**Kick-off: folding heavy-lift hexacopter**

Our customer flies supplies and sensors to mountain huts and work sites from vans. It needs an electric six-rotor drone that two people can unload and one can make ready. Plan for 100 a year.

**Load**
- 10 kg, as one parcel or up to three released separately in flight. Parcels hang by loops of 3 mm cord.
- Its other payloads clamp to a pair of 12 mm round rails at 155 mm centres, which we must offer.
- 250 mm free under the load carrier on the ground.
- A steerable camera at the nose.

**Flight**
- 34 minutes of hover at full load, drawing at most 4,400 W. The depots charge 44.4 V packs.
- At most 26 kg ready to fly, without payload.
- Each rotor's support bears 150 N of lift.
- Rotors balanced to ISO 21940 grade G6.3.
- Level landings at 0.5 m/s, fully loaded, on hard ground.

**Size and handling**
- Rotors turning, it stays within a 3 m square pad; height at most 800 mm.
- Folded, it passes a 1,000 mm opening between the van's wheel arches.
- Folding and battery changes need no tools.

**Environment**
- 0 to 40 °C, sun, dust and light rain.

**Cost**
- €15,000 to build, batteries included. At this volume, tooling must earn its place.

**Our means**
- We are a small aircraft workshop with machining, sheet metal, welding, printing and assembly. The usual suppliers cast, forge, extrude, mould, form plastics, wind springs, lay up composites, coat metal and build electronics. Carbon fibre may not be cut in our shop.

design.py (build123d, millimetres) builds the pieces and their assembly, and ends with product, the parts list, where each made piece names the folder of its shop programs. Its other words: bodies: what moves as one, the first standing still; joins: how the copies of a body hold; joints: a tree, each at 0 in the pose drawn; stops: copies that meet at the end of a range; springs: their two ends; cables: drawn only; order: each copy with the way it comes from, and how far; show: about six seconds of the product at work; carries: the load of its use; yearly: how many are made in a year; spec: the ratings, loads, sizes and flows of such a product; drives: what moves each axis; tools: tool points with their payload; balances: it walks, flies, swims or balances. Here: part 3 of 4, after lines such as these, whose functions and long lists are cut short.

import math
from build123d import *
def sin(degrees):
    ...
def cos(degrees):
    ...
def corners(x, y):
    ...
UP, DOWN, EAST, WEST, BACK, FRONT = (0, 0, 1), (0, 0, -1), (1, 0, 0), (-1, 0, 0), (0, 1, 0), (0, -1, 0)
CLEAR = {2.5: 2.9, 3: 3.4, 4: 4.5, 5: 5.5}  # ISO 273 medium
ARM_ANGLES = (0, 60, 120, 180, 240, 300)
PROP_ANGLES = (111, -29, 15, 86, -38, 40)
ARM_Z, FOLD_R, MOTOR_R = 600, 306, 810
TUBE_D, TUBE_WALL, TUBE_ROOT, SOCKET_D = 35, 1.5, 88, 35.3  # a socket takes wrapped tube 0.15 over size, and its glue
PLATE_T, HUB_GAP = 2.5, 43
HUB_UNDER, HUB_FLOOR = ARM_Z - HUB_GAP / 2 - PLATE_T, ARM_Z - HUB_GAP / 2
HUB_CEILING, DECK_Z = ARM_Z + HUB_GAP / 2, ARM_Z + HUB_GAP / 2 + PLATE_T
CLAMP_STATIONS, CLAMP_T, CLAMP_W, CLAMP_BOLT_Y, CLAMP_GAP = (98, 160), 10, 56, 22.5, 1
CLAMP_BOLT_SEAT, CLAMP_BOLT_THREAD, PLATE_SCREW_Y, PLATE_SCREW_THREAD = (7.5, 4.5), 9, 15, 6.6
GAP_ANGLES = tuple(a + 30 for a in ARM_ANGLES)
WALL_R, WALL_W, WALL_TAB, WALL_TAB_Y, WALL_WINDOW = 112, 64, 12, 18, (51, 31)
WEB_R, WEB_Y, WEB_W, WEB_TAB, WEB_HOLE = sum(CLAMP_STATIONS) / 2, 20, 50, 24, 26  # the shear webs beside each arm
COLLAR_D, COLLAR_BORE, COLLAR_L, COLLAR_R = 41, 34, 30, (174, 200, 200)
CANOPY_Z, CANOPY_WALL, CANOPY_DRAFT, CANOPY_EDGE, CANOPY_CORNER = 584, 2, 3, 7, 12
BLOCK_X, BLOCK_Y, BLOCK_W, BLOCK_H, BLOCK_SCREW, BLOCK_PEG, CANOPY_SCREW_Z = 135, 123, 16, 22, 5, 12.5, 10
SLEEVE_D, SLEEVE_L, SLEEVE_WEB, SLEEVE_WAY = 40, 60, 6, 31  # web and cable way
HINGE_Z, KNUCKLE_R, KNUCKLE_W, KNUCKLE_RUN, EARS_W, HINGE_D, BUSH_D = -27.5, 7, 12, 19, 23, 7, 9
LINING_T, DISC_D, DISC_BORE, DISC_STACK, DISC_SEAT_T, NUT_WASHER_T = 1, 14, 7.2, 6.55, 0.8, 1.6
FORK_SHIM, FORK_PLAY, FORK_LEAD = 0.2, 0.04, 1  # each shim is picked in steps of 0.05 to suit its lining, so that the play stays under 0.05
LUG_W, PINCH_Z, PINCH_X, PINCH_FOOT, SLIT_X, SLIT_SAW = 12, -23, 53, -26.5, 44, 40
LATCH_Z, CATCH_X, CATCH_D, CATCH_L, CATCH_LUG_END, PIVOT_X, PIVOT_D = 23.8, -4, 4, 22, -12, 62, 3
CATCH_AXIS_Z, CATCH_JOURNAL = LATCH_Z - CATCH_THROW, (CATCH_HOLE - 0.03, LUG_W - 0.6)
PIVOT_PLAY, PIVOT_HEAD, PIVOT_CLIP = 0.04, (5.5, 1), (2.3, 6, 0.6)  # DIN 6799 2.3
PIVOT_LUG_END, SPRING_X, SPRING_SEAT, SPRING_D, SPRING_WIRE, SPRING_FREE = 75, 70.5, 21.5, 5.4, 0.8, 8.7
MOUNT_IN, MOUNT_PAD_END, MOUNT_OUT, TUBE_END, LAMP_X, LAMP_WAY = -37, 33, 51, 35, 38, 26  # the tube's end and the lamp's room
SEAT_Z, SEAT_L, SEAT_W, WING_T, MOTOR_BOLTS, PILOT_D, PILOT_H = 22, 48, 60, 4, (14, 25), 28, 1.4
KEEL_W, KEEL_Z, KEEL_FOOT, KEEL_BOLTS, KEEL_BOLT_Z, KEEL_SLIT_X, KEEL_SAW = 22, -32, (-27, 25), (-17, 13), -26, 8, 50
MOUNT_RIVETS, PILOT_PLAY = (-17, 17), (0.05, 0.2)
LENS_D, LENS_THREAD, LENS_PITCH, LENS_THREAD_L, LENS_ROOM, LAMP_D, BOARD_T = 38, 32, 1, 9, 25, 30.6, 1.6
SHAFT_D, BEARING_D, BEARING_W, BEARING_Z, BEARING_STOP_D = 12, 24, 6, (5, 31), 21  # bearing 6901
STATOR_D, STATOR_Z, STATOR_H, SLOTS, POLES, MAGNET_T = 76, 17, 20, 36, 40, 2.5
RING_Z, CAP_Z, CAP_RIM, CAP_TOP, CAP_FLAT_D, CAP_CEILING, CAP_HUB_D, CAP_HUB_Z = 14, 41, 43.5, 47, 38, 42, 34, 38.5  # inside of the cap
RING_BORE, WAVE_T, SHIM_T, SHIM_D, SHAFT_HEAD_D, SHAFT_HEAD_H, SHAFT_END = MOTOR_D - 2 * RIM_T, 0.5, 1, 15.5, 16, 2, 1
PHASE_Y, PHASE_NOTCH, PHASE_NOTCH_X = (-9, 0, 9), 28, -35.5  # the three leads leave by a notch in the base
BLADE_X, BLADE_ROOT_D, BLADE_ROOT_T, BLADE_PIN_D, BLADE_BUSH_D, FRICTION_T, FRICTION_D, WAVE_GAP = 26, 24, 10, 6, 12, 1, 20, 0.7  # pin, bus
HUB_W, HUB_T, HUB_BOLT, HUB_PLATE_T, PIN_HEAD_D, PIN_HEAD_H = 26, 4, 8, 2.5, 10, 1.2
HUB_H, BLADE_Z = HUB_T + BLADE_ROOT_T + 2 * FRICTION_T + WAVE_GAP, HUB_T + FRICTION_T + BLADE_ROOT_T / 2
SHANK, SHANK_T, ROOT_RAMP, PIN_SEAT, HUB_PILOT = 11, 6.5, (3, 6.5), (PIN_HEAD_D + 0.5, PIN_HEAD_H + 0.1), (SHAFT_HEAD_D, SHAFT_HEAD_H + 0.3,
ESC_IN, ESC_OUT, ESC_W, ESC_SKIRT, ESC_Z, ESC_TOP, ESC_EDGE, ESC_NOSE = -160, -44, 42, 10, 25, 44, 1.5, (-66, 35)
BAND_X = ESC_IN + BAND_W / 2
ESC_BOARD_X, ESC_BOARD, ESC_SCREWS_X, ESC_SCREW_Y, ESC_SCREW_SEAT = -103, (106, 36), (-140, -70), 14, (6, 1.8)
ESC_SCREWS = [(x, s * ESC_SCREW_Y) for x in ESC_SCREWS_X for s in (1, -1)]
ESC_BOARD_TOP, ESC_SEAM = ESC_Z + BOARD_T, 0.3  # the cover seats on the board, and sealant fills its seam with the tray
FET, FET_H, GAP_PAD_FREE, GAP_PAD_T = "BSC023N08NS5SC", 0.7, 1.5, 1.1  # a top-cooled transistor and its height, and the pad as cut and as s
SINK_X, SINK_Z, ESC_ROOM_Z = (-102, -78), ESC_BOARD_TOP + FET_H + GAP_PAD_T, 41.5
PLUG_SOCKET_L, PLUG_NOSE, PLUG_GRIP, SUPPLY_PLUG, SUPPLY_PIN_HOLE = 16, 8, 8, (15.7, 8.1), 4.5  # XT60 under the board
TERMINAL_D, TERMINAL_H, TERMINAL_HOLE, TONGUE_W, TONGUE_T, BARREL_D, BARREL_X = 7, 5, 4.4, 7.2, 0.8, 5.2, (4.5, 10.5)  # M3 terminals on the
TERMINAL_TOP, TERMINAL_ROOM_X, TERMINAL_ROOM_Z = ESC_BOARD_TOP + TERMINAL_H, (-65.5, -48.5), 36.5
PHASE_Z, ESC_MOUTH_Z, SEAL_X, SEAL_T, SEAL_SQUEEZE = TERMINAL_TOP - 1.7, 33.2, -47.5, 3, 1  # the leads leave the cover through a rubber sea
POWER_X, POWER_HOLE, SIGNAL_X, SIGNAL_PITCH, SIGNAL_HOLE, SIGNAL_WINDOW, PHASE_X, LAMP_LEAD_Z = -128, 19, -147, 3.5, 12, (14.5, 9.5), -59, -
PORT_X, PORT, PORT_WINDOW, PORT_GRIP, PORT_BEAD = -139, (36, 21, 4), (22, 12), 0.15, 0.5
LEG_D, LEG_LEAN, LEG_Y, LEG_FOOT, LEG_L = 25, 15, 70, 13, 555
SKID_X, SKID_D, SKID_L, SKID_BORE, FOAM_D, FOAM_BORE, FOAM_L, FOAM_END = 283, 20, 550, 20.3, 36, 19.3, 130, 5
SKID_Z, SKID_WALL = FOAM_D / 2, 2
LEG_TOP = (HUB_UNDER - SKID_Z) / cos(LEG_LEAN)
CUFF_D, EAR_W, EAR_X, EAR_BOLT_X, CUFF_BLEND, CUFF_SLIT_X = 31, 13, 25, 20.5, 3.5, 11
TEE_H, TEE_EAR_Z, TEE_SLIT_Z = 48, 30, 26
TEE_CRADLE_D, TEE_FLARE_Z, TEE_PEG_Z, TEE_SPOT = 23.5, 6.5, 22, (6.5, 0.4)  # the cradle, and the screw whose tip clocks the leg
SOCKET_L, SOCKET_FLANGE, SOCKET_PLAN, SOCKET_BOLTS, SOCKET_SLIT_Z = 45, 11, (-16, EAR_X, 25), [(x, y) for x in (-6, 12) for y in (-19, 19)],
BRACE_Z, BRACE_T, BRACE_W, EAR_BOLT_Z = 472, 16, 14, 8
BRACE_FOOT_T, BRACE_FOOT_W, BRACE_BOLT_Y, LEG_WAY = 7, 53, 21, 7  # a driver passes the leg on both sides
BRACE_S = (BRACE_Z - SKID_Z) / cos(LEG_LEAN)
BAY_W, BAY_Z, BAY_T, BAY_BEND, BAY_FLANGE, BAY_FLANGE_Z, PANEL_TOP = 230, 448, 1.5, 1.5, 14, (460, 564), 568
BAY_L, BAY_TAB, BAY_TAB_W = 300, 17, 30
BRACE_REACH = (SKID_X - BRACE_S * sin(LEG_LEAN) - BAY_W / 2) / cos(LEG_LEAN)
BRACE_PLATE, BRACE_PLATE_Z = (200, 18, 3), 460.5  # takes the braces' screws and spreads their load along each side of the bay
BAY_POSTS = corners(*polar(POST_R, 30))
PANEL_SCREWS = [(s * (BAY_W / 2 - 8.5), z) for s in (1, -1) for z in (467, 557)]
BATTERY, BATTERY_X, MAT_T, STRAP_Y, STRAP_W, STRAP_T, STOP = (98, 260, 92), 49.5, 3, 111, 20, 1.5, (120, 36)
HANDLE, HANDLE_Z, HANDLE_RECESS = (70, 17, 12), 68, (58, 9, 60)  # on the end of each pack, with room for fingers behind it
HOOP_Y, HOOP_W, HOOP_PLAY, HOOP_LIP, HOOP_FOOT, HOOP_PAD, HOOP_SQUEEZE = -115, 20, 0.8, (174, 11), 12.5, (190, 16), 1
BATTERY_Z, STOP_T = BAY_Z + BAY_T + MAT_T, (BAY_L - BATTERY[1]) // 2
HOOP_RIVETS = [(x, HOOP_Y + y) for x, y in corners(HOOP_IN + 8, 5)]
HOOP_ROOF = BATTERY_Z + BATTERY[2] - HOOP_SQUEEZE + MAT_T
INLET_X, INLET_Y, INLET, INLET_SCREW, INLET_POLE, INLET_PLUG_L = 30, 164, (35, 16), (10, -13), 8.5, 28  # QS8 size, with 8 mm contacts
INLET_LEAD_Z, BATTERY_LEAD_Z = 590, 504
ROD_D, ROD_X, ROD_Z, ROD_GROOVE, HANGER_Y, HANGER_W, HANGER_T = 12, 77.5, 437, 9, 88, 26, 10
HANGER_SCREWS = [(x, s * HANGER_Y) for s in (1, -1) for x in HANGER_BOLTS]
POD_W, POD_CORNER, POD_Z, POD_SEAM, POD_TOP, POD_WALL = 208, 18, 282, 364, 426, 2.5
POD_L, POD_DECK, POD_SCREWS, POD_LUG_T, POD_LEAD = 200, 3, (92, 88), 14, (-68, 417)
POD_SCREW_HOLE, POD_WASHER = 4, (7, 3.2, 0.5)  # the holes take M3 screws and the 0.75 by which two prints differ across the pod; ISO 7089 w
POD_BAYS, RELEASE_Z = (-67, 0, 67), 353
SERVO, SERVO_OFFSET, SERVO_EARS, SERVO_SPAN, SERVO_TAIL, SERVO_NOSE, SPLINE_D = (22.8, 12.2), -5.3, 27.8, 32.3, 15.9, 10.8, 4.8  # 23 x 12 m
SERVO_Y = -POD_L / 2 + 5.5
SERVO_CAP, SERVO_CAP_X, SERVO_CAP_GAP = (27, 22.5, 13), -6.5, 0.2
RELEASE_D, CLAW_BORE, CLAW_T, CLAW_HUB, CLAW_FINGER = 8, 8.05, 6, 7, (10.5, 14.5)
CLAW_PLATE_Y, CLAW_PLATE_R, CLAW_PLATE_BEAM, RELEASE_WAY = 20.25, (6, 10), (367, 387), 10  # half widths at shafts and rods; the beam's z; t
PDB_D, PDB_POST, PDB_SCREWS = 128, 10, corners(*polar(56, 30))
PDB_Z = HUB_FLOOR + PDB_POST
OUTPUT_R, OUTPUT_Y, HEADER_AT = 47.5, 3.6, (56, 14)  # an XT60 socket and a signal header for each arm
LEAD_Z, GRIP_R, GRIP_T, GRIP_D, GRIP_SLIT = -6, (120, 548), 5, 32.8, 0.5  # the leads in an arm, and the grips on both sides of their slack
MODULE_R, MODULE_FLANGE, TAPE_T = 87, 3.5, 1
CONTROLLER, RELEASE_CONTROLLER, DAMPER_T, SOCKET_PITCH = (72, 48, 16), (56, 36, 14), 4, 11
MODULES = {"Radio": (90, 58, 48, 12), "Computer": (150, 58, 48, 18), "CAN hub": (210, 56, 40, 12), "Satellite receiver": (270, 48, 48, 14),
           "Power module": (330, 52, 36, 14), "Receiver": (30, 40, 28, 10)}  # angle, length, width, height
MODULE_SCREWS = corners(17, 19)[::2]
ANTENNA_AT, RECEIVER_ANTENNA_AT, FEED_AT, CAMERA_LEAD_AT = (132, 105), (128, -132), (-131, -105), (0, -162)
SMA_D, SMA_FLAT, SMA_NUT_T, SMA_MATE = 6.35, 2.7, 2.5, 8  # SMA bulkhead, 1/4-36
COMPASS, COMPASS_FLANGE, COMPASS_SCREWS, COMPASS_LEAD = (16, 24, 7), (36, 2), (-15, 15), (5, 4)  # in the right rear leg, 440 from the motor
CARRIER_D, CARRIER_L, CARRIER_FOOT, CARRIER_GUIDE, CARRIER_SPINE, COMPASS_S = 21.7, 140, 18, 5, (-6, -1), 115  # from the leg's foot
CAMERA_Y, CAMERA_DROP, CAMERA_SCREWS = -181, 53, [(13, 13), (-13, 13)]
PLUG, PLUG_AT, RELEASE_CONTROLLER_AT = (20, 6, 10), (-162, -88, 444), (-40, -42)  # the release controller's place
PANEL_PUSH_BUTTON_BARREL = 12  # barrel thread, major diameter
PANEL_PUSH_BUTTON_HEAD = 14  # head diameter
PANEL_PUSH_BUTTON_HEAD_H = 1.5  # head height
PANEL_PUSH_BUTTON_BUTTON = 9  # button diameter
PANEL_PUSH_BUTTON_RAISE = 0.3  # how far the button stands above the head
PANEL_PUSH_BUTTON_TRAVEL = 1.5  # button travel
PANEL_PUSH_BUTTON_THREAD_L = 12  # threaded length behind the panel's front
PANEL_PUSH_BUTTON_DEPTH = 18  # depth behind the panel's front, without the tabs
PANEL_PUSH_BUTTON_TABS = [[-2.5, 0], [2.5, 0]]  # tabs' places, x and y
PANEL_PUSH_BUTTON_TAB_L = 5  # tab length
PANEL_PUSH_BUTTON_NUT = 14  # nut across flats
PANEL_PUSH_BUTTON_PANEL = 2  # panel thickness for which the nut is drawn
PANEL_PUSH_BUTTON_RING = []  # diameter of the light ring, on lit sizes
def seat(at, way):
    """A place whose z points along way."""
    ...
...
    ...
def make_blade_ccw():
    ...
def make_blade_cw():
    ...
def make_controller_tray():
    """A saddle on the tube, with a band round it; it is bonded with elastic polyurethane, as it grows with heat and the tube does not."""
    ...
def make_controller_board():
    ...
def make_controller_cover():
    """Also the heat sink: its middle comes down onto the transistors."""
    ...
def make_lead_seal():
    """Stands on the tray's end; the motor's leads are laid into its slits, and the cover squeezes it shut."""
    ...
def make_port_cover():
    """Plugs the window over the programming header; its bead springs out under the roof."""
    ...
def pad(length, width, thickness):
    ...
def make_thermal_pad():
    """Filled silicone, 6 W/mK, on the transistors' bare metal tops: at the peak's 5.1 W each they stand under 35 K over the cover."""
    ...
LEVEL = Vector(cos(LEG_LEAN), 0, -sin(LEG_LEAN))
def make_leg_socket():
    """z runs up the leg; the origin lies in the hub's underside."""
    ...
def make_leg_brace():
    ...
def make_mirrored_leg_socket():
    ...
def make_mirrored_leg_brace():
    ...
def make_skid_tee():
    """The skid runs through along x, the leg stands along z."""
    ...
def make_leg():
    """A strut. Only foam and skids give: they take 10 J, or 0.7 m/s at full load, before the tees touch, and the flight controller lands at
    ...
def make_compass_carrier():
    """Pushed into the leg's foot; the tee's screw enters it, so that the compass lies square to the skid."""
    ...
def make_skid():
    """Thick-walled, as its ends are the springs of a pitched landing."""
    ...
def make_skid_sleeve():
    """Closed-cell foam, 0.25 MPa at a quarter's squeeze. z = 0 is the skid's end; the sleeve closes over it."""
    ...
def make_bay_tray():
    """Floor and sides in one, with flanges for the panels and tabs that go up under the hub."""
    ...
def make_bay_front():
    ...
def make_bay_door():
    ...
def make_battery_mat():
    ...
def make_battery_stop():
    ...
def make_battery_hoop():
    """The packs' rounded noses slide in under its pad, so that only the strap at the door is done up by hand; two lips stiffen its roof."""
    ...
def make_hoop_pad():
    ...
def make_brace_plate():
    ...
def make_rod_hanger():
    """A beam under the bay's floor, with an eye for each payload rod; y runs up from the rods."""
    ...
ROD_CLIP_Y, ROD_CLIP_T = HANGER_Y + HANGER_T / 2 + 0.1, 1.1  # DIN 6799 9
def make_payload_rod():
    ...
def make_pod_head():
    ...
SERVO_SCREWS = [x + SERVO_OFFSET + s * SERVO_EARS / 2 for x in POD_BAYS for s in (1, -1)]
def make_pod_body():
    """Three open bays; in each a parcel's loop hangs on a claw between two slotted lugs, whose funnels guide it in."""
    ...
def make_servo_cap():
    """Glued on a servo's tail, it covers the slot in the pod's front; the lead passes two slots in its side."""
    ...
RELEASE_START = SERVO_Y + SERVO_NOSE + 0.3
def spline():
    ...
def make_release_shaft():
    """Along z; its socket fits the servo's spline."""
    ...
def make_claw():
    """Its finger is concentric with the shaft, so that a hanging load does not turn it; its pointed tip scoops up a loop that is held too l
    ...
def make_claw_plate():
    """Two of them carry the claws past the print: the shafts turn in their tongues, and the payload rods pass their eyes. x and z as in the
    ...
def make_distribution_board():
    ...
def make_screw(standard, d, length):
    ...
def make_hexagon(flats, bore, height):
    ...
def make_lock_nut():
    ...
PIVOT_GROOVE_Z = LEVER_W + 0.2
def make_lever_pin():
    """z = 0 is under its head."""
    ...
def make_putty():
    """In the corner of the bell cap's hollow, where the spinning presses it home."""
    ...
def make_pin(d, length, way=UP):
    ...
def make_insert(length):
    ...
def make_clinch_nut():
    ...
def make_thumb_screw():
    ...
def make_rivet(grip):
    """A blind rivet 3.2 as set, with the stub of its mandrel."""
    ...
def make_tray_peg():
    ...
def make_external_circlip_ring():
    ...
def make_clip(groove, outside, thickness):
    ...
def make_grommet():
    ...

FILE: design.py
def make_battery():
    w, length, h = BATTERY
    with BuildPart() as battery:
        block((-w / 2, w / 2), (-length / 2, length / 2), (0, h))
        fillet(battery.edges(), 4)
        (x, reach, high), (recess, deep, low), end = HANDLE, HANDLE_RECESS, length / 2
        block((-recess / 2, recess / 2), (end - deep, end), (low, h), Mode.SUBTRACT)
        with BuildSketch(Plane.XY.offset(HANDLE_Z)):
            add(outline((-x / 2, end), (x / 2, end), (x / 2, end + reach, 8), (-x / 2, end + reach, 8)))
            add(outline((-recess / 2, end), (recess / 2, end), (recess / 2, end + reach - 4, 3), (-recess / 2, end + reach - 4, 3)), mode=Mode.SUBTRACT)
        extrude(amount=high)
    return battery.part


def make_battery_strap():
    x, top = BATTERY_X + BATTERY[0] / 2, BATTERY_Z + BATTERY[2]
    with BuildPart() as strap:
        across(outline(*[(s * (x + STRAP_T), z, r + STRAP_T) for s, z, r in ((1, BAY_Z - STRAP_T, 0.3), (1, top + STRAP_T, 4), (-1, top + STRAP_T, 4), (-1, BAY_Z - STRAP_T, 0.3))]), STRAP_W)
        across(outline((x, BAY_Z, 0.3), (x, top, 4), (-x, top, 4), (-x, BAY_Z, 0.3)), STRAP_W, Mode.SUBTRACT)
    return strap.part


def make_battery_socket():
    """Its flange lies on the lower plate, z = 0; the mouth looks down."""
    x, y = INLET_SCREW
    with BuildPart() as socket:
        with BuildSketch(Plane.XY.offset(-PLATE_T - 4)):
            RectangleRounded(*INLET, 2)
        extrude(amount=PLATE_T + 4 + INLET_LEAD_Z - HUB_FLOOR + 5)
        with BuildSketch():
            add(outline((-x - 4, 0), (-x - 4, y - 4, 3), (x + 4, y - 4, 3), (x + 4, 0)))
            round_holes([(x, y), (-x, y)], 3)
        extrude(amount=5)
        with BuildSketch(Plane.XY.offset(4)):
            add(plug_section())
        extrude(amount=-12, mode=Mode.SUBTRACT)
    return socket.part


def plug_section(grow=0):
    x, y = INLET[0] / 2 - 1.5 + grow, INLET[1] / 2 - 1.5 + grow
    return outline((-x, -y), (x - 4, -y), (x, 4 - y), (x, y - 4), (x - 4, y), (-x, y))  # keyed by its two bevels


def make_battery_plug():
    with BuildPart() as plug:
        extrude(Plane.XY.offset(4) * plug_section(0.01), amount=-PLATE_T - 8)
        with BuildSketch(Plane.XY.offset(-PLATE_T - 4)):
            RectangleRounded(*INLET, 2)
        extrude(amount=-INLET_PLUG_L)
    return plug.part


def keyed(size, inset=0):
    """The section of an XT60 body, whose two bevels key it."""
    x, y = size[0] / 2 - inset, size[1] / 2 - inset
    return outline((-x, 2 - y), (2 - x, -y), (x, -y), (x, y), (2 - x, y), (-x, y - 2))


def make_supply_socket():
    """Its mouth is z = 0 and looks up; the pins point down, into the board."""
    with BuildPart() as socket:
        extrude(keyed(SUPPLY_PLUG), amount=PLUG_SOCKET_L, dir=DOWN)
        extrude(keyed(SUPPLY_PLUG, 0.8), amount=PLUG_NOSE + 0.3, dir=DOWN, mode=Mode.SUBTRACT)
        for s in (1, -1):
            rod((s * OUTPUT_Y, 0, -PLUG_SOCKET_L), DOWN, SUPPLY_PIN_HOLE - 0.2, BOARD_T + 0.8)
    return socket.part


def make_supply_plug():
    with BuildPart() as plug:
        extrude(keyed(SUPPLY_PLUG), amount=PLUG_GRIP, dir=UP)
        extrude(keyed(SUPPLY_PLUG, 0.79), amount=PLUG_NOSE, dir=DOWN)
    return plug.part


def make_phase_terminal():
    """Stands on the board, z = 0, with its spigot in a plated hole."""
    spigot = TERMINAL_HOLE / 2 - 0.1
    with BuildPart() as terminal:
        turned((1.5, -BOARD_T), (spigot, -BOARD_T), (spigot, 0), (TERMINAL_D / 2, 0), (TERMINAL_D / 2, TERMINAL_H), (1.5, TERMINAL_H))
    return terminal.part


def make_phase_lug():
    """Its tongue lies on z = 0, and its barrel hangs under it toward +x."""
    (start, end), axis = BARREL_X, PHASE_Z - TERMINAL_TOP
    with BuildPart() as lug:
        with BuildSketch():
            Circle(TONGUE_W / 2)
            Rectangle(start + 1, BARREL_D - 1, align=(Align.MIN, Align.CENTER))
            Circle(CLEAR[3] / 2, mode=Mode.SUBTRACT)
        extrude(amount=TONGUE_T)
        rod((start, 0, axis), EAST, BARREL_D, end - start)
    return lug.part


def make_compass():
    """Lies on z = 0, with a flange at each end along y."""
    (w, length, h), (span, flange) = COMPASS, COMPASS_FLANGE
    with BuildPart() as compass:
        add([pad(w, length, h), pad(w, span, flange)])
        for y in COMPASS_SCREWS:
            hole((0, y, 0), UP, 2.3, flange)
    return compass.part


def make_panel_push_button_body():
    with BuildPart() as body:
        with Locations((0, 0, PANEL_PUSH_BUTTON_HEAD_H / 2)):
            Cylinder(PANEL_PUSH_BUTTON_HEAD / 2, PANEL_PUSH_BUTTON_HEAD_H)
        chamfer(body.edges().sort_by(Axis.Z)[-1], 0.8)
        with Locations((0, 0, -PANEL_PUSH_BUTTON_THREAD_L / 2)):
            Cylinder(PANEL_PUSH_BUTTON_BARREL / 2, PANEL_PUSH_BUTTON_THREAD_L)
        with Locations((0, 0, -PANEL_PUSH_BUTTON_DEPTH / 2)):
            Cylinder(PANEL_PUSH_BUTTON_BARREL / 2 - 1, PANEL_PUSH_BUTTON_DEPTH)  # plastic switch block
        with Locations(*[(x, y, -PANEL_PUSH_BUTTON_DEPTH - PANEL_PUSH_BUTTON_TAB_L / 2) for x, y in PANEL_PUSH_BUTTON_TABS]):
            Box(0.5, 2.2 if PANEL_PUSH_BUTTON_BARREL < 14 else 2.8, PANEL_PUSH_BUTTON_TAB_L)
        with Locations(*[Location((x, y, -PANEL_PUSH_BUTTON_DEPTH - PANEL_PUSH_BUTTON_TAB_L + 2), (0, 90, 0)) for x, y in PANEL_PUSH_BUTTON_TABS]):
            Cylinder(0.6, 1, mode=Mode.SUBTRACT)
        for ring in PANEL_PUSH_BUTTON_RING:  # light ring round the button
            with Locations((0, 0, PANEL_PUSH_BUTTON_HEAD_H)):
                Cylinder(ring / 2, 0.5, mode=Mode.SUBTRACT)
        with Locations((0, 0, PANEL_PUSH_BUTTON_HEAD_H - 2.6 - PANEL_PUSH_BUTTON_TRAVEL)):
            Cylinder(PANEL_PUSH_BUTTON_BUTTON / 2 + 0.1, 9, align=(Align.CENTER, Align.CENTER, Align.MIN), mode=Mode.SUBTRACT)
    return body.part


def make_panel_push_button_button():
    with BuildPart() as button:
        with Locations((0, 0, PANEL_PUSH_BUTTON_HEAD_H - 2.5)):
            Cylinder(PANEL_PUSH_BUTTON_BUTTON / 2, 2.5 + PANEL_PUSH_BUTTON_RAISE, align=(Align.CENTER, Align.CENTER, Align.MIN))
        fillet(button.edges().sort_by(Axis.Z)[-1], 0.25)
    return button.part


def make_panel_push_button_nut():
    with BuildPart() as nut:
        with BuildSketch(Plane.XY.offset(-PANEL_PUSH_BUTTON_PANEL)):
            RegularPolygon(PANEL_PUSH_BUTTON_NUT / 2, 6, major_radius=False)
            Circle(PANEL_PUSH_BUTTON_BARREL / 2 + 0.04, mode=Mode.SUBTRACT)
        extrude(amount=-3)
    return nut.part


def socket_row(width):
    count = width // (SOCKET_PITCH + 1)
    return [(i - (count - 1) / 2) * SOCKET_PITCH for i in range(count)]


def make_module(length, width, height, screwed=False, fan=False, sides=False):
    """A cased unit with a row of keyed sockets at each end."""
    with BuildPart() as module:
        add(pad(length, width, height))
        chamfer(module.edges().group_by(Axis.Z)[-1], 1)
        with Locations(*[(s * length / 2, y, height / 2) for s in (1, -1) for y in socket_row(width)]):
            Box(3, 8, 4, mode=Mode.SUBTRACT)
        if sides:
            with Locations(*[(x, s * width / 2, height / 2) for s in (1, -1) for x in socket_row(length)]):
                Box(8, 3, 4, mode=Mode.SUBTRACT)
        for x, y in MODULE_SCREWS * screwed:
            hole((x, y, 0), UP, CLEAR[2.5], MODULE_FLANGE)
            hole((x, y, MODULE_FLANGE), UP, 7, height)
        if fan:
            block((-15, 15), (-15, 15), (height, height + 7))
            hole((0, 0, height + 1), UP, 28, 6)
            rod((0, 0, height), UP, 13, 6)
    return module.part


def make_antenna_socket():
    with BuildPart() as socket:
        add(make_hexagon(8, 1, 2.5))
        extrude(sma_section(), amount=-PLATE_T - SMA_NUT_T - SMA_MATE)
        rod((0, 0, 0), UP, 4.5, 9)
    return socket.part


def make_antenna():
    with BuildPart() as antenna:
        rod((0, 0, 0), DOWN, 10, 22)
        with Locations((0, 0, -23)):
            Sphere(5.5)
        with Locations(seat((0, 0, -23), (sin(LEG_LEAN), 0, -cos(LEG_LEAN)))):
            Cone(4.5, 3, 110, align=(Align.CENTER, Align.CENTER, Align.MIN))
        hole((0, 0, 0), DOWN, SMA_D, SMA_MATE)
    return antenna.part


def make_payload_plug():
    with BuildPart() as plug:
        Box(*PLUG)
        chamfer(plug.edges().filter_by(Axis.X).group_by(Axis.Z)[-1], 1.5)
    return plug.part


def make_gimbal_base():
    with BuildPart() as base:
        extrude(outline((-20, -17, 3), (20, -17, 3), (20, 26, 3), (-20, 26, 3)), amount=-7)
        with BuildSketch(Plane.XY.offset(-7)):
            RectangleRounded(32, 28, 7)
        extrude(amount=-23)
        chamfer(base.edges().group_by(Axis.Z)[0], 2)
        hole((0, 0, -30), UP, 10, 6)
        for x, y in CAMERA_SCREWS:
            hole((x, y, 0), DOWN, 3, 6.5)
    return base.part


def make_gimbal_yoke():
    with BuildPart() as yoke:
        across(outline((-23, -CAMERA_DROP), (-23, -30.5, 5), (23, -30.5, 5), (23, -CAMERA_DROP), (16.5, -CAMERA_DROP), (16.5, -35, 1), (-16.5, -35, 1), (-16.5, -CAMERA_DROP)), 14)
        rod((0, 0, -35), UP, 24, 4.5)
        rod((0, 0, -31), UP, 9.9, 6.9)
        for s in (1, -1):
            rod((s * 16.5, 0, -CAMERA_DROP), (s, 0, 0), 21, 7)
            hole((s * 16.5, 0, -CAMERA_DROP), (s, 0, 0), 8, 4)
    return yoke.part


def make_camera():
    with BuildPart() as camera:
        with Locations((0, 0, -CAMERA_DROP)):
            Box(32, 26, 26)
        fillet(camera.edges(), 6)
        rod((-20.4, 0, -CAMERA_DROP), EAST, 7.9, 40.8)
        rod((0, 0, -CAMERA_DROP), FRONT, 17, 16)
        hole((0, -16, -CAMERA_DROP), BACK, 11, 1.5, 1)
    return camera.part


def make_servo_case():
    with BuildPart() as case:
        block((SERVO_OFFSET - SERVO[0] / 2, SERVO_OFFSET + SERVO[0] / 2), (-SERVO[1] / 2, SERVO[1] / 2), (-SERVO_TAIL, SERVO_NOSE - 4))
        with BuildSketch():
            with Locations((SERVO_OFFSET, 0)):
                RectangleRounded(SERVO_SPAN, SERVO[1], 1)
                round_holes([(SERVO_EARS / 2, 0), (-SERVO_EARS / 2, 0)], 2.3)
        extrude(amount=2.5)
        rod((0, 0, 0), UP, 11.6, SERVO_NOSE)
        hole((0, 0, SERVO_NOSE), DOWN, SPLINE_D + 0.1, 2)
    return case.part


def make_servo_output():
    with BuildPart() as output:
        rod((0, 0, SERVO_NOSE - 2), UP, SPLINE_D, 2)
        extrude(Location((0, 0, SERVO_NOSE), (0, 0, 180)) * outline(*spline()), amount=3)
    return output.part


# ---------------------------------------------------------------- places

ARMS = [Location((0, 0, ARM_Z), (0, 0, a)) for a in ARM_ANGLES]
FOLDS = [arm * Pos(FOLD_R, 0, 0) for arm in ARMS]
PODS = [arm * Pos(MOTOR_R, 0, 0) for arm in ARMS]
MOTORS = [pod * Pos(0, 0, SEAT_Z) for pod in PODS]
ROTORS = [motor * Rot(0, 0, prop - a) for motor, prop, a in zip(MOTORS, PROP_ANGLES, ARM_ANGLES)]
HUBS = [rotor * Pos(0, 0, CAP_TOP) for rotor in ROTORS]
BLADES = [[hub * Rot(0, 0, a) * Pos(BLADE_X, 0, 0) for a in (0, 180)] for hub in HUBS]
GAPS = [Rot(0, 0, a) for a in GAP_ANGLES]
SIDES = [Rot(0, 0, a) * Location((SKID_X, 0, SKID_Z), (0, -LEG_LEAN, 0)) for a in (0, 180)]
LEGS = [side * Pos(0, y, 0) for side in SIDES for y in (-LEG_Y, LEG_Y)]
TEES = [side * Location((0, s * LEG_Y, 0), (0, 0, s * 90)) for side in SIDES for s in (-1, 1)]
SOCKETS = [leg * Pos(0, 0, LEG_TOP) for leg in LEGS]
BRACES = [leg * Pos(0, 0, BRACE_S) for leg in LEGS]
RELEASES = [Plane((x, 0, RELEASE_Z), x_dir=EAST, z_dir=FRONT).location for x in POD_BAYS]
SERVOS = [Plane((x, SERVO_Y, RELEASE_Z), x_dir=EAST, z_dir=BACK).location for x in POD_BAYS]
PANELS = [Plane((0, s * BAY_L / 2, 0), x_dir=(-s, 0, 0), z_dir=(0, s, 0)).location for s in (-1, 1)]
INLETS = [Pos(s * INLET_X, INLET_Y, HUB_FLOOR) for s in (1, -1)]
SUPPLY_INLET = Plane((POWER_X, 0, ESC_Z - PLUG_SOCKET_L), x_dir=BACK, z_dir=DOWN).location
PHASE_POSTS = [(PHASE_X, y) for y in PHASE_Y]
CARRIER = TEES[1] * Pos(0, 0, LEG_FOOT)
COMPASS_SEAT = CARRIER * Plane((0, CARRIER_SPINE[1], COMPASS_S), x_dir=WEST, z_dir=BACK).location
GIMBAL = Pos(0, CAMERA_Y, HUB_UNDER)
ARMING = Location((0, INLET_Y, HUB_UNDER), (180, 0, 0))
PAYLOAD_PLUG = Location(PLUG_AT, (0, LEG_LEAN, 0))
DECK = {name: Rot(0, 0, size[0]) * Pos(MODULE_R, 0, DECK_Z + TAPE_T * (name not in SCREWED_MODULES)) for name, size in MODULES.items()}
TAPED = [name for name in MODULES if name not in SCREWED_MODULES]
DECK["Flight controller"] = Location((0, 0, DECK_Z + DAMPER_T), (0, 0, 90))
DECK["Release controller"] = Pos(*RELEASE_CONTROLLER_AT, POD_SEAM)
CASES = {name: size[1:] for name, size in MODULES.items()} | {"Flight controller": CONTROLLER, "Release controller": RELEASE_CONTROLLER}


def seats(places, z, way):
    return [seat((x, y, z), way) for x, y in places]


def skirt_seats(depth):
    return [Pos(0, 0, CANOPY_Z) * seat(*canopy_screw(x, y, depth)) for x, y in BLOCK_SCREWS]


def copies(piece, *levels):
    """The piece at each place of the last list, within each place of the lists before."""
    places = [Location()]
    for level in levels:
        places = [outer * inner for outer in places for inner in level]
    return [place * piece for place in places]


if __name__ == "__main__":
    side_rivets = [seat((0, s * SLEEVE_D / 2, 0), (0, s, 0)) for s in (-1, 1)]
    ear_screws = [seat((EAR_BOLT_X, s * EAR_W / 2, 0), (0, s, 0)) for s in (-1, 1)]
    lever_pin = Plane((PIVOT_X, -PIVOT_GROOVE_Z / 2, LATCH_Z), x_dir=DOWN, z_dir=BACK).location
    socket_ears = [place * Pos(0, 0, EAR_BOLT_Z - SOCKET_L) for place in SOCKETS]

    def on_hinge(y, way=BACK):
        return seat((0, y, HINGE_Z), way)
    assembly = Compound(children=[
        Pos(0, 0, HUB_UNDER) * make_lower_plate(),  # Lower plate-1
        Pos(0, 0, HUB_CEILING) * make_upper_plate(),  # Upper plate-1
        *copies(make_grommet(), seats(DECK_HOLES, DECK_Z, UP) + seats([FEED_AT], HUB_FLOOR, UP)),  # Grommet
        *copies(make_side_wall(), GAPS, [Plane((WALL_R, 0, ARM_Z), x_dir=BACK, z_dir=EAST).location]),  # Side wall
        *copies(make_arm_web(), ARMS, [Location((WEB_R, s * WEB_Y, 0), (90, 0, 0)) for s in (1, -1)]),  # Arm web
        *copies(make_hub_post(), seats(POSTS, HUB_FLOOR, UP)),  # Hub post
        *copies(make_screw("ISO7380", 4, 10), seats(POSTS, DECK_Z, UP), [Location()]),  # Post screw
        *copies(make_screw("ISO7380", 4, 10), seats(POSTS[1::3], HUB_UNDER, DOWN)),  # Post screw
        *copies(make_screw("ISO7380", 4, 12), seats(BAY_POSTS, HUB_UNDER - BAY_T, DOWN)),  # Bay screw
        *copies(make_root_clamp(), ARMS, [Pos(r, 0, 0) for r in CLAMP_STATIONS]),  # Root clamp
        *copies(make_clamp_cap(), ARMS, [Location((r, 0, 0), (180, 0, 0)) for r in CLAMP_STATIONS]),  # Clamp cap

        *copies(make_screw("ISO4762", 4, 25), seats(CLAMP_BOLTS, HUB_CEILING - CLAMP_BOLT_SEAT[1], UP)),  # Clamp bolt
        *copies(make_screw("ISO7380", 4, 8), seats(PLATE_SCREWS, HUB_UNDER, DOWN) + seats(PLATE_SCREWS, DECK_Z, UP)),  # Plate screw
        *copies(make_screw("ISO7380", 3, 10), seats(CLAMP_PINS, HUB_UNDER, DOWN)),  # Locating screw
        *copies(make_root_collar(), [arm * seat((COLLAR_R[k % 3], 0, 0), EAST) for k, arm in enumerate(ARMS)]),  # Root collar
        Pos(0, 0, CANOPY_Z) * make_canopy(),  # Canopy-1
        *copies(make_canopy_block(), [Location((x, y, HUB_FLOOR), (0, 0, 180 * (x < 0))) for x, y in corners(BLOCK_X, BLOCK_Y)]),  # Canopy block
        *copies(make_screw("TAPPING", 2.9, 9.5), seats(BLOCK_SCREWS, HUB_UNDER, DOWN)),  # Block screw
        *copies(make_insert(6), skirt_seats(CANOPY_WALL)),  # Insert
        *copies(make_screw("ISO7380", 3, 8), skirt_seats(0)),  # Canopy screw
        *copies(make_inner_tube(), ARMS, [Pos(TUBE_ROOT, 0, 0)]),  # Inner tube
        *copies(make_inner_sleeve(), FOLDS),  # Inner sleeve
        *copies(make_outer_sleeve(), FOLDS),  # Outer sleeve
        *copies(make_screw("ISO4762", 3, 12), FOLDS, [seat((s * PINCH_X, -LUG_W / 2, PINCH_Z), FRONT) for s in (-1, 1)]),  # Sleeve screw
        *copies(make_rivet(4), FOLDS, [seat(Vector(s * x, 0, 0) + Vector(out) * SLEEVE_D / 2, out) for s in (-1, 1) for x, out in SLEEVE_RIVETS]),  # Sleeve rivet
        *copies(make_fold_liner(), FOLDS, [seat((0, 0, 0), (s, 0, 0)) for s in (-1, 1)]),  # Fold liner
        *copies(ring(BUSH_D, HINGE_D, KNUCKLE_W), FOLDS, [on_hinge(-KNUCKLE_W / 2)]),  # Fold bush
        *copies(ring(2 * KNUCKLE_R, DISC_BORE, LINING_T), FOLDS, [on_hinge(s * KNUCKLE_W / 2, (0, s, 0)) for s in (-1, 1)]),  # Fold lining
        *copies(ring(2 * KNUCKLE_R, DISC_BORE, FORK_SHIM), FOLDS, [on_hinge(s * (KNUCKLE_W / 2 + LINING_T), (0, s, 0)) for s in (-1, 1)]),  # Fold shim
        *copies(ring(DISC_D, DISC_BORE, DISC_SEAT_T), FOLDS, [on_hinge(-EARS_W / 2, FRONT)]),  # Spring seat
        *copies(ring(DISC_D, DISC_BORE, DISC_STACK), FOLDS, [on_hinge(-FOLD_PIN_SEAT)]),  # Disc springs
        *copies(make_fold_pin(), FOLDS, [on_hinge(-FOLD_PIN_SEAT, FRONT)]),  # Fold pin
        *copies(ring(12, 6.4, NUT_WASHER_T), FOLDS, [on_hinge(EARS_W / 2)]),  # Fold washer
        *copies(make_lock_nut(), FOLDS, [on_hinge(EARS_W / 2 + NUT_WASHER_T)]),  # Fold nut
        *copies(make_latch_lever(), FOLDS),  # Latch lever
        *copies(make_lever_pin(), FOLDS, [lever_pin]),  # Lever pin
        *copies(make_clip(*PIVOT_CLIP), FOLDS, [lever_pin * Pos(0, 0, PIVOT_GROOVE_Z + 0.02)]),  # Lever clip
        *copies(make_catch_pin(), FOLDS, [Plane((CATCH_X, 0, CATCH_AXIS_Z), x_dir=UP, z_dir=FRONT).location]),  # Catch pin
        *copies(make_pin(3, 5, DOWN), FOLDS, [seat((CATCH_X - CATCH_JOURNAL[0] / 2 - 5, 0, CATCH_AXIS_Z), WEST)]),  # Catch screw
        *copies(make_latch_spring(), FOLDS, [Pos(SPRING_X, 0, SPRING_SEAT)]),  # Latch spring
        *copies(make_outer_tube(), ARMS, [Pos(OUTER_TUBE_X, 0, 0)]),  # Outer tube
        *copies(make_cable_grip(), ARMS, [Plane((r, 0, 0), x_dir=BACK, z_dir=EAST).location for r in GRIP_R]),  # Cable grip
        *copies(make_controller_tray(), PODS),  # Controller tray
        *copies(make_tray_peg(), PODS, [Pos(BAND_X, 0, 0) * side_rivets[0]]),  # Tray peg
        *copies(make_controller_board(), PODS, [Pos(0, 0, ESC_Z)]),  # Controller board
        *copies(make_supply_socket(), PODS, [SUPPLY_INLET]),  # Supply socket
        *copies(make_supply_plug(), PODS, [SUPPLY_INLET]),  # Supply plug
        *copies(make_phase_terminal(), PODS, seats(PHASE_POSTS, ESC_BOARD_TOP, UP)),  # Phase terminal
        *copies(make_phase_lug(), PODS, [Pos(x, y, TERMINAL_TOP) for x, y in PHASE_POSTS]),  # Phase lug
        *copies(make_screw("ISO7380", 3, 6), PODS, seats(PHASE_POSTS, TERMINAL_TOP + TONGUE_T, UP)),  # Phase screw
        *copies(make_lead_seal(), PODS, [Plane((SEAL_X, 0, ESC_Z), x_dir=BACK, z_dir=EAST).location]),  # Lead seal
        *copies(make_thermal_pad(), PODS, [Pos(sum(SINK_X) / 2, 0, SINK_Z - GAP_PAD_FREE)]),  # Thermal pad
        *copies(make_controller_cover(), PODS),  # Controller cover
        *copies(make_port_cover(), PODS, [Pos(PORT_X, 0, ESC_TOP)]),  # Port cover
        *copies(make_insert(6), PODS, seats(ESC_SCREWS, ESC_Z, UP)),  # Tray insert
        *copies(make_screw("ISO7380", 3, 25), PODS, seats(ESC_SCREWS, ESC_TOP - ESC_SCREW_SEAT[1], UP)),  # Controller screw
        *copies(make_pod_mount(), PODS),  # Pod mount
        *copies(make_screw("ISO4762", 4, 20), PODS, [seat((x, -KEEL_W / 2, KEEL_BOLT_Z), FRONT) for x in KEEL_BOLTS]),  # Mount screw
        *copies(make_rivet(4), PODS, [Pos(x, 0, 0) * r for r in side_rivets for x in MOUNT_RIVETS]),  # Pod rivet
        *copies(make_lamp_board(), PODS, [Plane((LAMP_X, 0, 0), x_dir=BACK, z_dir=EAST).location]),  # Lamp board
        *copies(make_lens_gasket(), PODS, [seat((MOUNT_OUT, 0, 0), EAST)]),  # Lens gasket
        *copies(make_lens(), PODS, [seat((MOUNT_OUT, 0, 0), EAST)]),  # Lens
        *copies(make_motor_base(), MOTORS),  # Motor base
        *copies(make_screw("ISO4762", 4, 10), MOTORS, seats(corners(*MOTOR_BOLTS), -WING_T, DOWN)),  # Motor screw
        *copies(make_stator(), MOTORS, [Pos(0, 0, STATOR_Z)]),  # Stator
        *copies(ring(BEARING_D, 16.3, BEARING_W), MOTORS, [Pos(0, 0, z) for z in BEARING_Z]),  # Bearing outer ring
        *copies(ring(15.8, SHAFT_D, BEARING_W), ROTORS, [Pos(0, 0, z) for z in BEARING_Z]),  # Bearing inner ring
        *copies(make_motor_shaft(), ROTORS),  # Motor shaft
        *copies(make_bell_cap(), ROTORS),  # Bell cap
        *copies(make_flux_ring(), ROTORS),  # Flux ring
        *copies(make_magnets(), ROTORS, [Pos(0, 0, STATOR_Z)]),  # Magnets
        *copies(make_putty(), ROTORS),  # Balancing putty
        *copies(ring(SHIM_D, SHAFT_D + 0.2, WAVE_T), ROTORS, [Pos(0, 0, TOWER_TOP)]),  # Wave washer
        *copies(ring(SHIM_D, SHAFT_D + 0.1, SHIM_T), ROTORS, [Pos(0, 0, BEARING_Z[0] - SHIM_T)]),  # Shim
        *copies(make_external_circlip_ring(), ROTORS, [Pos(0, 0, CIRCLIP_Z)]),  # Circlip
        *copies(make_blade_hub(), HUBS),  # Blade hub
        *copies(make_hub_plate(), HUBS, [Pos(0, 0, HUB_H)]),  # Hub plate
        *copies(make_screw("ISO7380", 4, 25), HUBS, seats(corners(HUB_BOLT, HUB_BOLT), HUB_H + HUB_PLATE_T, UP)),  # Hub screw
        *copies(make_blade_pin(), sum(BLADES, []), [Pos(0, 0, PIN_SEAT[1])]),  # Blade pin
        *copies(make_screw("ISO7380", 4, 6), sum(BLADES, []), [Pos(0, 0, HUB_H + HUB_PLATE_T)]),  # Blade screw
        *copies(ring(FRICTION_D, BLADE_PIN_D + 0.2, FRICTION_T), sum(BLADES, []), [Pos(0, 0, z) for z in (HUB_T, BLADE_Z + BLADE_ROOT_T / 2)]),  # Friction washer
        *copies(ring(12, 6.4, 0.5), sum(BLADES, []), [Pos(0, 0, HUB_H - WAVE_GAP)]),  # Blade spring
        *copies(ring(BLADE_BUSH_D, BLADE_PIN_D + 0.03, BLADE_ROOT_T), sum(BLADES, []), [Pos(0, 0, HUB_T + FRICTION_T)]),  # Blade bush
        *copies(make_blade_ccw(), sum(BLADES[0::2], []), [Pos(0, 0, BLADE_Z)]),  # Blade CCW
        *copies(make_blade_cw(), sum(BLADES[1::2], []), [Pos(0, 0, BLADE_Z)]),  # Blade CW
        *copies(make_leg_socket(), SOCKETS[0::2]),  # Leg socket
        *copies(make_mirrored_leg_socket(), SOCKETS[1::2]),  # Mirrored leg socket
        *copies(make_screw("ISO7380", 4, 10), seats(SOCKET_SCREWS, HUB_FLOOR, UP)),  # Socket screw
        *copies(make_leg(), TEES, [Location((0, 0, LEG_FOOT), (0, -90, 0))]),  # Leg
        CARRIER * make_compass_carrier(),  # Compass carrier-1
        COMPASS_SEAT * make_compass(),  # Compass-1
        *copies(make_screw("TAPPING", 2.2, 6.5), [COMPASS_SEAT], seats([(0, y) for y in COMPASS_SCREWS], COMPASS_FLANGE[1], UP)),  # Compass screw
        *copies(make_leg_brace(), BRACES[0::2]),  # Leg brace
        *copies(make_mirrored_leg_brace(), BRACES[1::2]),  # Mirrored leg brace
        *copies(make_brace_plate(), [Plane((s * (BAY_W / 2 - BAY_T - BRACE_PLATE[2]), 0, BRACE_PLATE_Z), x_dir=(0, s, 0), z_dir=(s, 0, 0)).location for s in (1, -1)]),  # Brace plate
        *copies(make_screw("ISO7380", 4, 12), BRACES, [seat(Vector(-BRACE_REACH, s * BRACE_BOLT_Y, 0) + LEVEL * BRACE_FOOT_T, LEVEL) for s in (-1, 1)]),  # Brace screw
        *copies(make_skid_tee(), TEES),  # Skid tee
        *copies(make_screw("ISO7380", 3, 8), TEES, [seat((0, TEE_SPOT[1] - CUFF_D / 2, TEE_PEG_Z), FRONT)]),  # Tee screw
        *copies(make_screw("ISO4762", 4, 12), [p * ear_screws[i % 2] for i, p in enumerate(socket_ears + BRACES)] + [p * Pos(0, 0, TEE_H - EAR_BOLT_Z) * ear_screws[0] for p in TEES]),  # Leg screw
        *copies(make_skid(), SIDES, [Location((0, -SKID_L / 2, 0), (0, 0, 90))]),  # Skid
        *copies(make_rivet((TEE_CRADLE_D - SKID_D) / 2 + SKID_WALL), LEGS, [seat((s * TEE_CRADLE_D / 2, 0, 0), (s, 0, 0)) for s in (1, -1)]),  # Skid rivet
        *copies(make_skid_sleeve(), SIDES, [seat((0, s * SKID_L / 2, 0), (0, s, 0)) for s in (-1, 1)]),  # Skid sleeve
        make_bay_tray(),  # Bay tray-1
        PANELS[0] * make_bay_front(),  # Bay front-1
        PANELS[1] * make_bay_door(),  # Bay door-1
        *copies(make_clinch_nut(), PANELS, seats(PANEL_SCREWS, -BAY_T, DOWN)),  # Clinch nut
        *copies(make_screw("ISO7380", 3, 6), PANELS[:1], seats(PANEL_SCREWS, BAY_T, UP)),  # Panel screw
        *copies(make_thumb_screw(), PANELS[1:], seats(PANEL_SCREWS, BAY_T, UP)),  # Door screw
        Pos(0, 0, BAY_Z + BAY_T) * make_battery_mat(),  # Battery mat-1
        *copies(make_battery_stop(), PANELS, [Location((0, BATTERY_Z + STOP[1] / 2 + 5, 0), (180, 0, 0))]),  # Battery stop
        *copies(make_battery(), [Pos(s * BATTERY_X, 0, BATTERY_Z) for s in (1, -1)]),  # Battery
        Pos(0, STRAP_Y, 0) * make_battery_strap(),  # Battery strap-1
        make_battery_hoop(),  # Battery hoop-1
        Pos(0, HOOP_Y, HOOP_ROOF - MAT_T) * make_hoop_pad(),  # Hoop pad-1
        *copies(make_rivet(2 * BAY_T), seats(HOOP_RIVETS, BAY_Z, DOWN)),  # Hoop rivet
        *copies(make_battery_socket(), INLETS),  # Battery socket
        *copies(make_battery_plug(), INLETS),  # Battery plug
        *copies(make_screw("ISO7380", 3, 8), seats(INLET_SCREWS, HUB_UNDER, DOWN)),  # Inlet screw
        ARMING * make_panel_push_button_body(),  # Arming switch-1
        ARMING * make_panel_push_button_button(),  # Arming button-1
        ARMING * Pos(0, 0, PANEL_PUSH_BUTTON_PANEL - PLATE_T) * make_panel_push_button_nut(),  # Arming switch nut-1
        *copies(make_rod_hanger(), [Location((0, s * HANGER_Y, ROD_Z), (90, 0, 0)) for s in (1, -1)]),  # Rod hanger
        *copies(make_screw("ISO7380", 3, 8), seats(HANGER_SCREWS, BAY_Z + BAY_T, UP)),  # Hanger screw
        *copies(make_payload_rod(), [seat((s * ROD_X, 0, ROD_Z), BACK) for s in (1, -1)]),  # Payload rod
        *copies(make_clip(ROD_GROOVE, 18.5, ROD_CLIP_T), [Plane((x, y, ROD_Z), x_dir=(-x, 0, 0), z_dir=(0, y, 0)).location for x, y in corners(ROD_X, ROD_CLIP_Y + 0.02)]),  # Rod clip
        make_pod_head(),  # Pod head-1
        make_pod_body(),  # Pod body-1
        *copies(make_insert(6), seats(corners(*POD_SCREWS), POD_SEAM, DOWN)),  # Insert
        *copies(ring(*POD_WASHER), seats(corners(*POD_SCREWS), POD_SEAM - POD_DECK, DOWN)),  # Pod washer
        *copies(make_screw("ISO4762", 3, 10), seats(corners(*POD_SCREWS), POD_SEAM - POD_DECK - POD_WASHER[2], DOWN)),  # Pod screw
        *copies(make_servo_case(), SERVOS),  # Servo case
        *copies(make_servo_output(), SERVOS),  # Servo output
        *copies(make_screw("TAPPING", 2.2, 6.5), [seat((x, SERVO_Y + 2.5, RELEASE_Z), BACK) for x in SERVO_SCREWS]),  # Servo screw
        *copies(make_servo_cap(), RELEASES, [Pos(SERVO_CAP_X, 0, POD_L / 2 + SERVO_CAP_GAP)]),  # Servo cap
        *copies(make_release_shaft(), RELEASES, [Location((0, 0, -RELEASE_START), (0, 180, 0))]),  # Release shaft
        *copies(make_claw_plate(), [Pos(0, s * CLAW_PLATE_Y, 0) for s in (1, -1)]),  # Claw plate
        *copies(make_claw(), RELEASES),  # Claw
        *copies(make_pin(3, 5, DOWN), RELEASES, [seat((0, RELEASE_D / 2 + 3.5, 0), BACK)]),  # Claw screw
        DECK["Release controller"] * make_module(*RELEASE_CONTROLLER),  # Release controller-1
        PAYLOAD_PLUG * make_payload_plug(),  # Payload plug-1
        Pos(0, 0, PDB_Z) * make_distribution_board(),  # Distribution board-1
        *copies(make_hexagon(5.5, 3, PDB_POST), seats(PDB_SCREWS, HUB_FLOOR, UP)),  # Standoff
        *copies(make_screw("ISO7380", 3, 6), seats(PDB_SCREWS, HUB_UNDER, DOWN) + seats(PDB_SCREWS, PDB_Z + BOARD_T, UP)),  # Board screw
        Pos(0, 0, DECK_Z) * pad(CONTROLLER[1] - 6, CONTROLLER[0] - 6, DAMPER_T),  # Damping pad-1
        DECK["Flight controller"] * make_module(*CONTROLLER, sides=True),  # Flight controller-1
        DECK["Radio"] * make_module(*MODULES["Radio"][1:], screwed=True, fan=True),  # Radio-1
        DECK["Computer"] * make_module(*MODULES["Computer"][1:], screwed=True),  # Computer-1
        DECK["CAN hub"] * make_module(*MODULES["CAN hub"][1:]),  # CAN hub-1
        DECK["Satellite receiver"] * make_module(*MODULES["Satellite receiver"][1:]),  # Satellite receiver-1
        DECK["Power module"] * make_module(*MODULES["Power module"][1:]),  # Power module-1
        DECK["Receiver"] * make_module(*MODULES["Receiver"][1:]),  # Receiver-1
        *copies(pad(36, 24, TAPE_T), [DECK[name] * Pos(0, 0, -TAPE_T) for name in TAPED]),  # Foam tape
        *copies(make_screw("ISO7380", 2.5, 6), seats(DECK_SCREWS, DECK_Z + MODULE_FLANGE, UP)),  # Module screw
        *copies(make_antenna_socket(), [Pos(x, y, HUB_FLOOR) for x, y in ANTENNAS + RECEIVER_ANTENNAS]),  # Antenna socket
        *copies(make_hexagon(8, SMA_D, SMA_NUT_T), seats(ANTENNAS + RECEIVER_ANTENNAS, HUB_UNDER, DOWN)),  # Antenna nut
        *copies(make_antenna(), [Location((x, y, HUB_UNDER - SMA_NUT_T), (0, 0, 180 * (x < 0))) for x, y in ANTENNAS]),  # Antenna

        *copies(make_antenna(), [Location((x, y, HUB_UNDER - SMA_NUT_T), (0, 0, 180 * (x < 0))) for x, y in RECEIVER_ANTENNAS]),  # Receiver antenna
        GIMBAL * make_gimbal_base(),  # Gimbal base-1
        GIMBAL * make_gimbal_yoke(),  # Gimbal yoke-1
        GIMBAL * make_camera(),  # Camera-1
        *copies(make_screw("ISO7380", 3, 8), [GIMBAL], seats(CAMERA_SCREWS, PLATE_T, UP)),  # Gimbal screw
    ])


# ---------------------------------------------------------------- the product

BLACK, DARK_GREY, GREY, STEEL = "#232425 paint", "#353638 paint", "#3a3c3e plastic", "stainless steel"
AL_6061, AL_7075, AL_5052, STAINLESS, TOUGH = "aluminium 6061-T6", "aluminium 7075-T6", "aluminium 5052-H32", "stainless steel 303", "alloy steel 42CrMo4"
MADE = {
    "Lower plate": (AL_7075, DARK_GREY), "Upper plate": (AL_7075, DARK_GREY), "Side wall": (AL_7075, DARK_GREY), "Hub post": (AL_6061, "red anodised"), "Root clamp": (AL_6061, "black anodised"),
    "Root collar": ("rubber EPDM", "black rubber"), "Canopy": ("ASA", "#e00a0a plastic"), "Canopy block": ("PA12", "black plastic"),
    "Catch pin": (TOUGH, "zinc steel"), "Fold liner": ("PA12", "black plastic"), "Inner sleeve": (AL_7075, "black anodised"), "Outer sleeve": (AL_7075, "black anodised"),
    "Fold pin": (TOUGH, "zinc steel"), "Latch lever": (AL_7075, "black anodised"), "Latch spring": ("stainless steel 304", STEEL),
    "Controller tray": ("ASA", GREY), "Controller board": ("FR4", "green"), "Thermal pad": ("silicone", "grey rubber"), "Controller cover": (AL_6061, "dark grey anodised"),
    "Port cover": ("silicone", "#f2c230 rubber"), "Pod mount": (AL_6061, "black anodised"), "Lamp board": ("FR4", "white"), "Lens gasket": ("rubber EPDM", "black rubber"), "Lens": ("acrylic", "frosted clear"),
    "Motor base": (AL_6061, "black anodised"), "Clamp cap": (AL_6061, "black anodised"), "Cable grip": ("rubber EPDM", "black rubber"),
    "Motor shaft": (STAINLESS, STEEL), "Bell cap": (AL_6061, "black anodised"), "Flux ring": ("mild steel S235", BLACK),
    "Blade hub": (AL_7075, "black anodised"), "Hub plate": (AL_7075, "black anodised"), "Blade pin": (TOUGH, "zinc steel"),
    "Blade CCW": ("PA6-GF30", "#2e2e2e plastic"), "Blade CW": ("PA6-GF30", "#2e2e2e plastic"),
    "Leg socket": (AL_6061, "black anodised"), "Compass carrier": ("PA12", "black plastic"), "Leg brace": (AL_6061, "black anodised"), "Skid tee": (AL_6061, "black anodised"), "Lead seal": ("rubber EPDM", "black rubber"),
    "Skid sleeve": ("foam", "#3c3c3c foam"), "Bay tray": (AL_5052, "#434547 paint"), "Bay front": (AL_5052, "#434547 paint"), "Bay door": (AL_5052, "#434547 paint"),
    "Battery mat": ("foam", "black foam"), "Battery stop": ("foam", "black foam"), "Rod hanger": (AL_6061, "black anodised"), "Payload rod": (AL_6061, "black anodised"),
    "Pod head": ("PETG", "#434547 plastic"), "Pod body": ("PETG", "#434547 plastic"), "Servo cap": ("PA12", "#d4202c plastic"), "Release shaft": (AL_7075, "black anodised"),
    "Claw": (AL_7075, "black anodised"), "Claw plate": (AL_7075, "black anodised"), "Distribution board": ("FR4", "black"), "Arm web": (AL_7075, DARK_GREY), "Brace plate": (AL_7075, "black anodised"),
    "Mirrored leg socket": (AL_6061, "black anodised"), "Mirrored leg brace": (AL_6061, "black anodised"), "Battery hoop": (AL_5052, "#434547 paint"), "Hoop pad": ("foam", "black foam")}
# Screws into metal are fitted with medium thread locker, and the boards are varnished; neither is listed
STANDARD = {
    "Post screw": "ISO7380 M4x10", "Bay screw": "ISO7380 M4x12", "Clamp bolt": "ISO4762 M4x25", "Plate screw": "ISO7380 M4x8", "Locating screw": "ISO7380 M3x10", "Block screw": "TAPPING 2.9x9.5",
    "Insert": "INSERT M3x6", "Canopy screw": "ISO7380 M3x8", "Sleeve screw": "ISO4762 M3x12", "Fold washer": "ISO7089 M6", "Fold nut": "ISO7040 M6", "Blade spring": "DIN137 M6", "Tray insert": "INSERT M3x6",
    "Controller screw": "ISO7380 M3x25", "Mount screw": "ISO4762 M4x20", "Motor screw": "ISO4762 M4x10", "Bearing outer ring": "BEARING 6901", "Bearing inner ring": "BEARING 6901",
    "Hub screw": "ISO7380 M4x25", "Blade screw": "ISO7380 M4x6", "Socket screw": "ISO7380 M4x10", "Brace screw": "ISO7380 M4x12", "Leg screw": "ISO4762 M4x12", "Clinch nut": "CLINCH M3",
    "Panel screw": "ISO7380 M3x6", "Inlet screw": "ISO7380 M3x8", "Hanger screw": "ISO7380 M3x8", "Rod clip": "DIN6799 9", "Pod screw": "ISO4762 M3x10", "Pod washer": "ISO7089 M3",
    "Servo screw": "TAPPING 2.2x6.5", "Claw screw": "ISO4026 M3x5", "Board screw": "ISO7380 M3x6", "Module screw": "ISO7380 M2.5x6", "Gimbal screw": "ISO7380 M3x8",
    "Lever clip": "DIN6799 2.3", "Catch screw": "ISO4026 M3x5", "Phase screw": "ISO7380 M3x6", "Tee screw": "ISO7380 M3x8"}


def unit(name, material, finish, grams, *threads):
    return {"bought": name, "material": material, "finish": finish, "grams": grams, **({"threads": list(threads)} if threads else {})}


SANDED = "roll-wrapped, sanded (outside within 0.05)"  # for the tubes that pinch clamps hold


def carbon_tube(d, length, grams, wall=TUBE_WALL, kind="roll-wrapped"):
    """A stock size, with lengthwise, 45 degree and hoop plies under a matt lacquered twill. Its supplier cuts and drills it wet, and seals ends and holes with epoxy."""
    return unit(f"{kind} carbon fibre tube {d} x {d - 2 * wall:g}, cut to {length:g} and drilled", "carbon fibre", "#353638 plastic", grams)


def thread(male, d, pitch, start, end):
    return {"male": male, "d": d, "pitch": pitch, "from": list(start), "to": list(end)}


GIMBAL_NAME, SERVO_NAME = "two-axis gimbal camera 12 V 3 W, brushless motors with encoders", "brushless servo 23 x 12, 22 g, aluminium case, steel gears, 8.4 V, 1.25 N m"
MOTOR_NAME, BUTTON_NAME = "frameless brushless outrunner motor 82 x 20, 36 slots, 40 poles, 100 KV, 48 V 60 A peak", "panel push button 12 mm, momentary, flush, 2 A"
UNITS = {
    "Inner tube": carbon_tube(TUBE_D, INNER_TUBE_L, 51),
    "Outer tube": carbon_tube(TUBE_D, OUTER_TUBE_L, 129, kind=SANDED),
    "Leg": carbon_tube(LEG_D, LEG_L, 95, kind=SANDED),
    "Skid": carbon_tube(SKID_D, SKID_L, 96, SKID_WALL),
    # Carbon corrodes bare aluminium: the tubes' rivets and pegs are stainless, they and the locating screws go in wet with sealant, and the tubes' seats are bonded or primed with epoxy
    "Sleeve rivet": unit("black stainless blind rivet 3.2 x 8, dome head", "stainless steel", "blackened steel", 0.8) | {"set": True},
    "Pod rivet": unit("stainless blind rivet 3.2 x 8, dome head", "stainless steel", STEEL, 0.8) | {"set": True},
    "Skid rivet": unit("black stainless blind rivet 3.2 x 8, dome head", "stainless steel", "blackened steel", 0.8) | {"set": True},
    "Hoop rivet": unit("black aluminium blind rivet 3.2 x 6", "aluminium", "black anodised", 0.3) | {"set": True},
    "Grommet": unit("push-in rubber grommet for a 12 mm hole, 12 x 8, 2.5 mm panel", "rubber", "black rubber", 1) | {"flexible": True},
    "Tray peg": unit("black stainless round-head pin 3 x 4, head to DIN 660", "stainless steel", "blackened steel", 0.45),
    "Lever pin": unit("hardened clevis pin 3 x 21, with head and groove for a clip", "hardened stainless steel", STEEL, 1.3),
    "Fold bush": unit("wrapped composite bush 7 x 9 x 12", "steel, bronze and PTFE", "bronze", 2.3),
    "Fold lining": unit("friction washer 7.2 x 14 x 1", "phenolic laminate", "brown plastic", 0.15),
    "Fold shim": unit("shim ring 7.2 x 14 x 0.2, from a set in steps of 0.05", "stainless steel", STEEL, 0.2),
    "Spring seat": unit("hardened washer 7.2 x 14 x 0.8", "hardened stainless steel", STEEL, 0.7),
    "Disc springs": unit("disc spring stack, two opposed sets of four nested DIN 2093 A 14 x 7.2 x 0.8, free 7, 3190 N as fitted", "spring steel", "blackened spring steel", 5.7),
    "Blade bush": unit("sintered plain bush 6 x 12 x 10", "bronze", "bronze", 5.8),
    "Supply socket": unit("XT60 board socket, male, keyed, 60 A peak", "PA6 and gilt copper", "#f0a818 plastic", 3.5),
    "Supply plug": unit("XT60 plug, female, keyed, 60 A peak, on its leads", "PA6 and gilt copper", "#f0a818 plastic", 3.5),
    "Phase terminal": unit("solder-in screw terminal M3, 7 x 5, 70 A", "tinned brass", "nickel", 1.4, thread(False, 3, 0.5, (0, 0, TERMINAL_H), (0, 0, -BOARD_T))),
    "Phase lug": unit("ring terminal M3 for 12 AWG, crimped and sleeved on the motor's lead", "tinned copper", "nickel", 1),
    "Stator": unit(MOTOR_NAME, "copper on silicon steel", "copper", 370),
    "Magnets": unit(MOTOR_NAME, "neodymium magnet", "nickel", 82),
    "Balancing putty": unit("epoxy balancing putty", "epoxy resin", "blue plastic", 0.1),
    "Wave washer": unit("wave spring washer 12.2 x 15.5, 25 N", "spring steel", STEEL, 0.2),
    "Shim": unit("shim ring 12 x 15.5 x 1", "stainless steel", STEEL, 0.6),
    "Circlip": unit("shaft circlip DIN 471 12 x 1, groove 11.5 x 1.1", "spring steel", "blackened spring steel", 0.5) | {"flexible": True},
    "Friction washer": unit("steel-backed ptfe thrust washer 6.2 x 20 x 1", "steel, bronze and PTFE", "blackened steel", 2),
    "Door screw": unit("knurled thumb screw M3 x 6, with collar, head 12 x 7.5", "stainless steel", STEEL, 3.5, thread(True, 3, 0.5, (0, 0, 0), (0, 0, -6))),
    "Battery": unit("lithium-ion battery pack 12S 44.4 V 30 Ah, 180 A peak, with handle, fuse, protection and thermistor", "lithium cells", "#1c2430 plastic", 5250),
    "Battery strap": unit("hook-and-loop strap 20 x 700", "webbing", "black fabric", 14) | {"flexible": True},
    "Arming switch": unit(BUTTON_NAME, "stainless steel 304", STEEL, 5, thread(True, PANEL_PUSH_BUTTON_BARREL, 0.75, (0, 0, 0), (0, 0, -PANEL_PUSH_BUTTON_THREAD_L))),
    "Arming button": unit(BUTTON_NAME, "stainless steel 304", STEEL, 0.8),
    "Arming switch nut": unit(BUTTON_NAME, "nickel brass", "nickel", 1.1, thread(False, PANEL_PUSH_BUTTON_BARREL, 0.75, (0, 0, -2), (0, 0, -5))),
    "Battery socket": unit("panel socket, QS8 size, two poles of 8 mm, keyed, 110 A, 180 A peak", "PA6 and gilt copper", "black plastic", 30,
                           *[thread(False, 3, 0.5, (s * INLET_SCREW[0], INLET_SCREW[1], 0), (s * INLET_SCREW[0], INLET_SCREW[1], 5)) for s in (1, -1)]),
    "Battery plug": unit("anti-spark plug QS8-S, two poles of 8 mm, keyed, 110 A, 180 A peak", "PA6 and gilt copper", "black plastic", 30),
    "Servo case": unit(SERVO_NAME, "aluminium", "red anodised", 21.3),
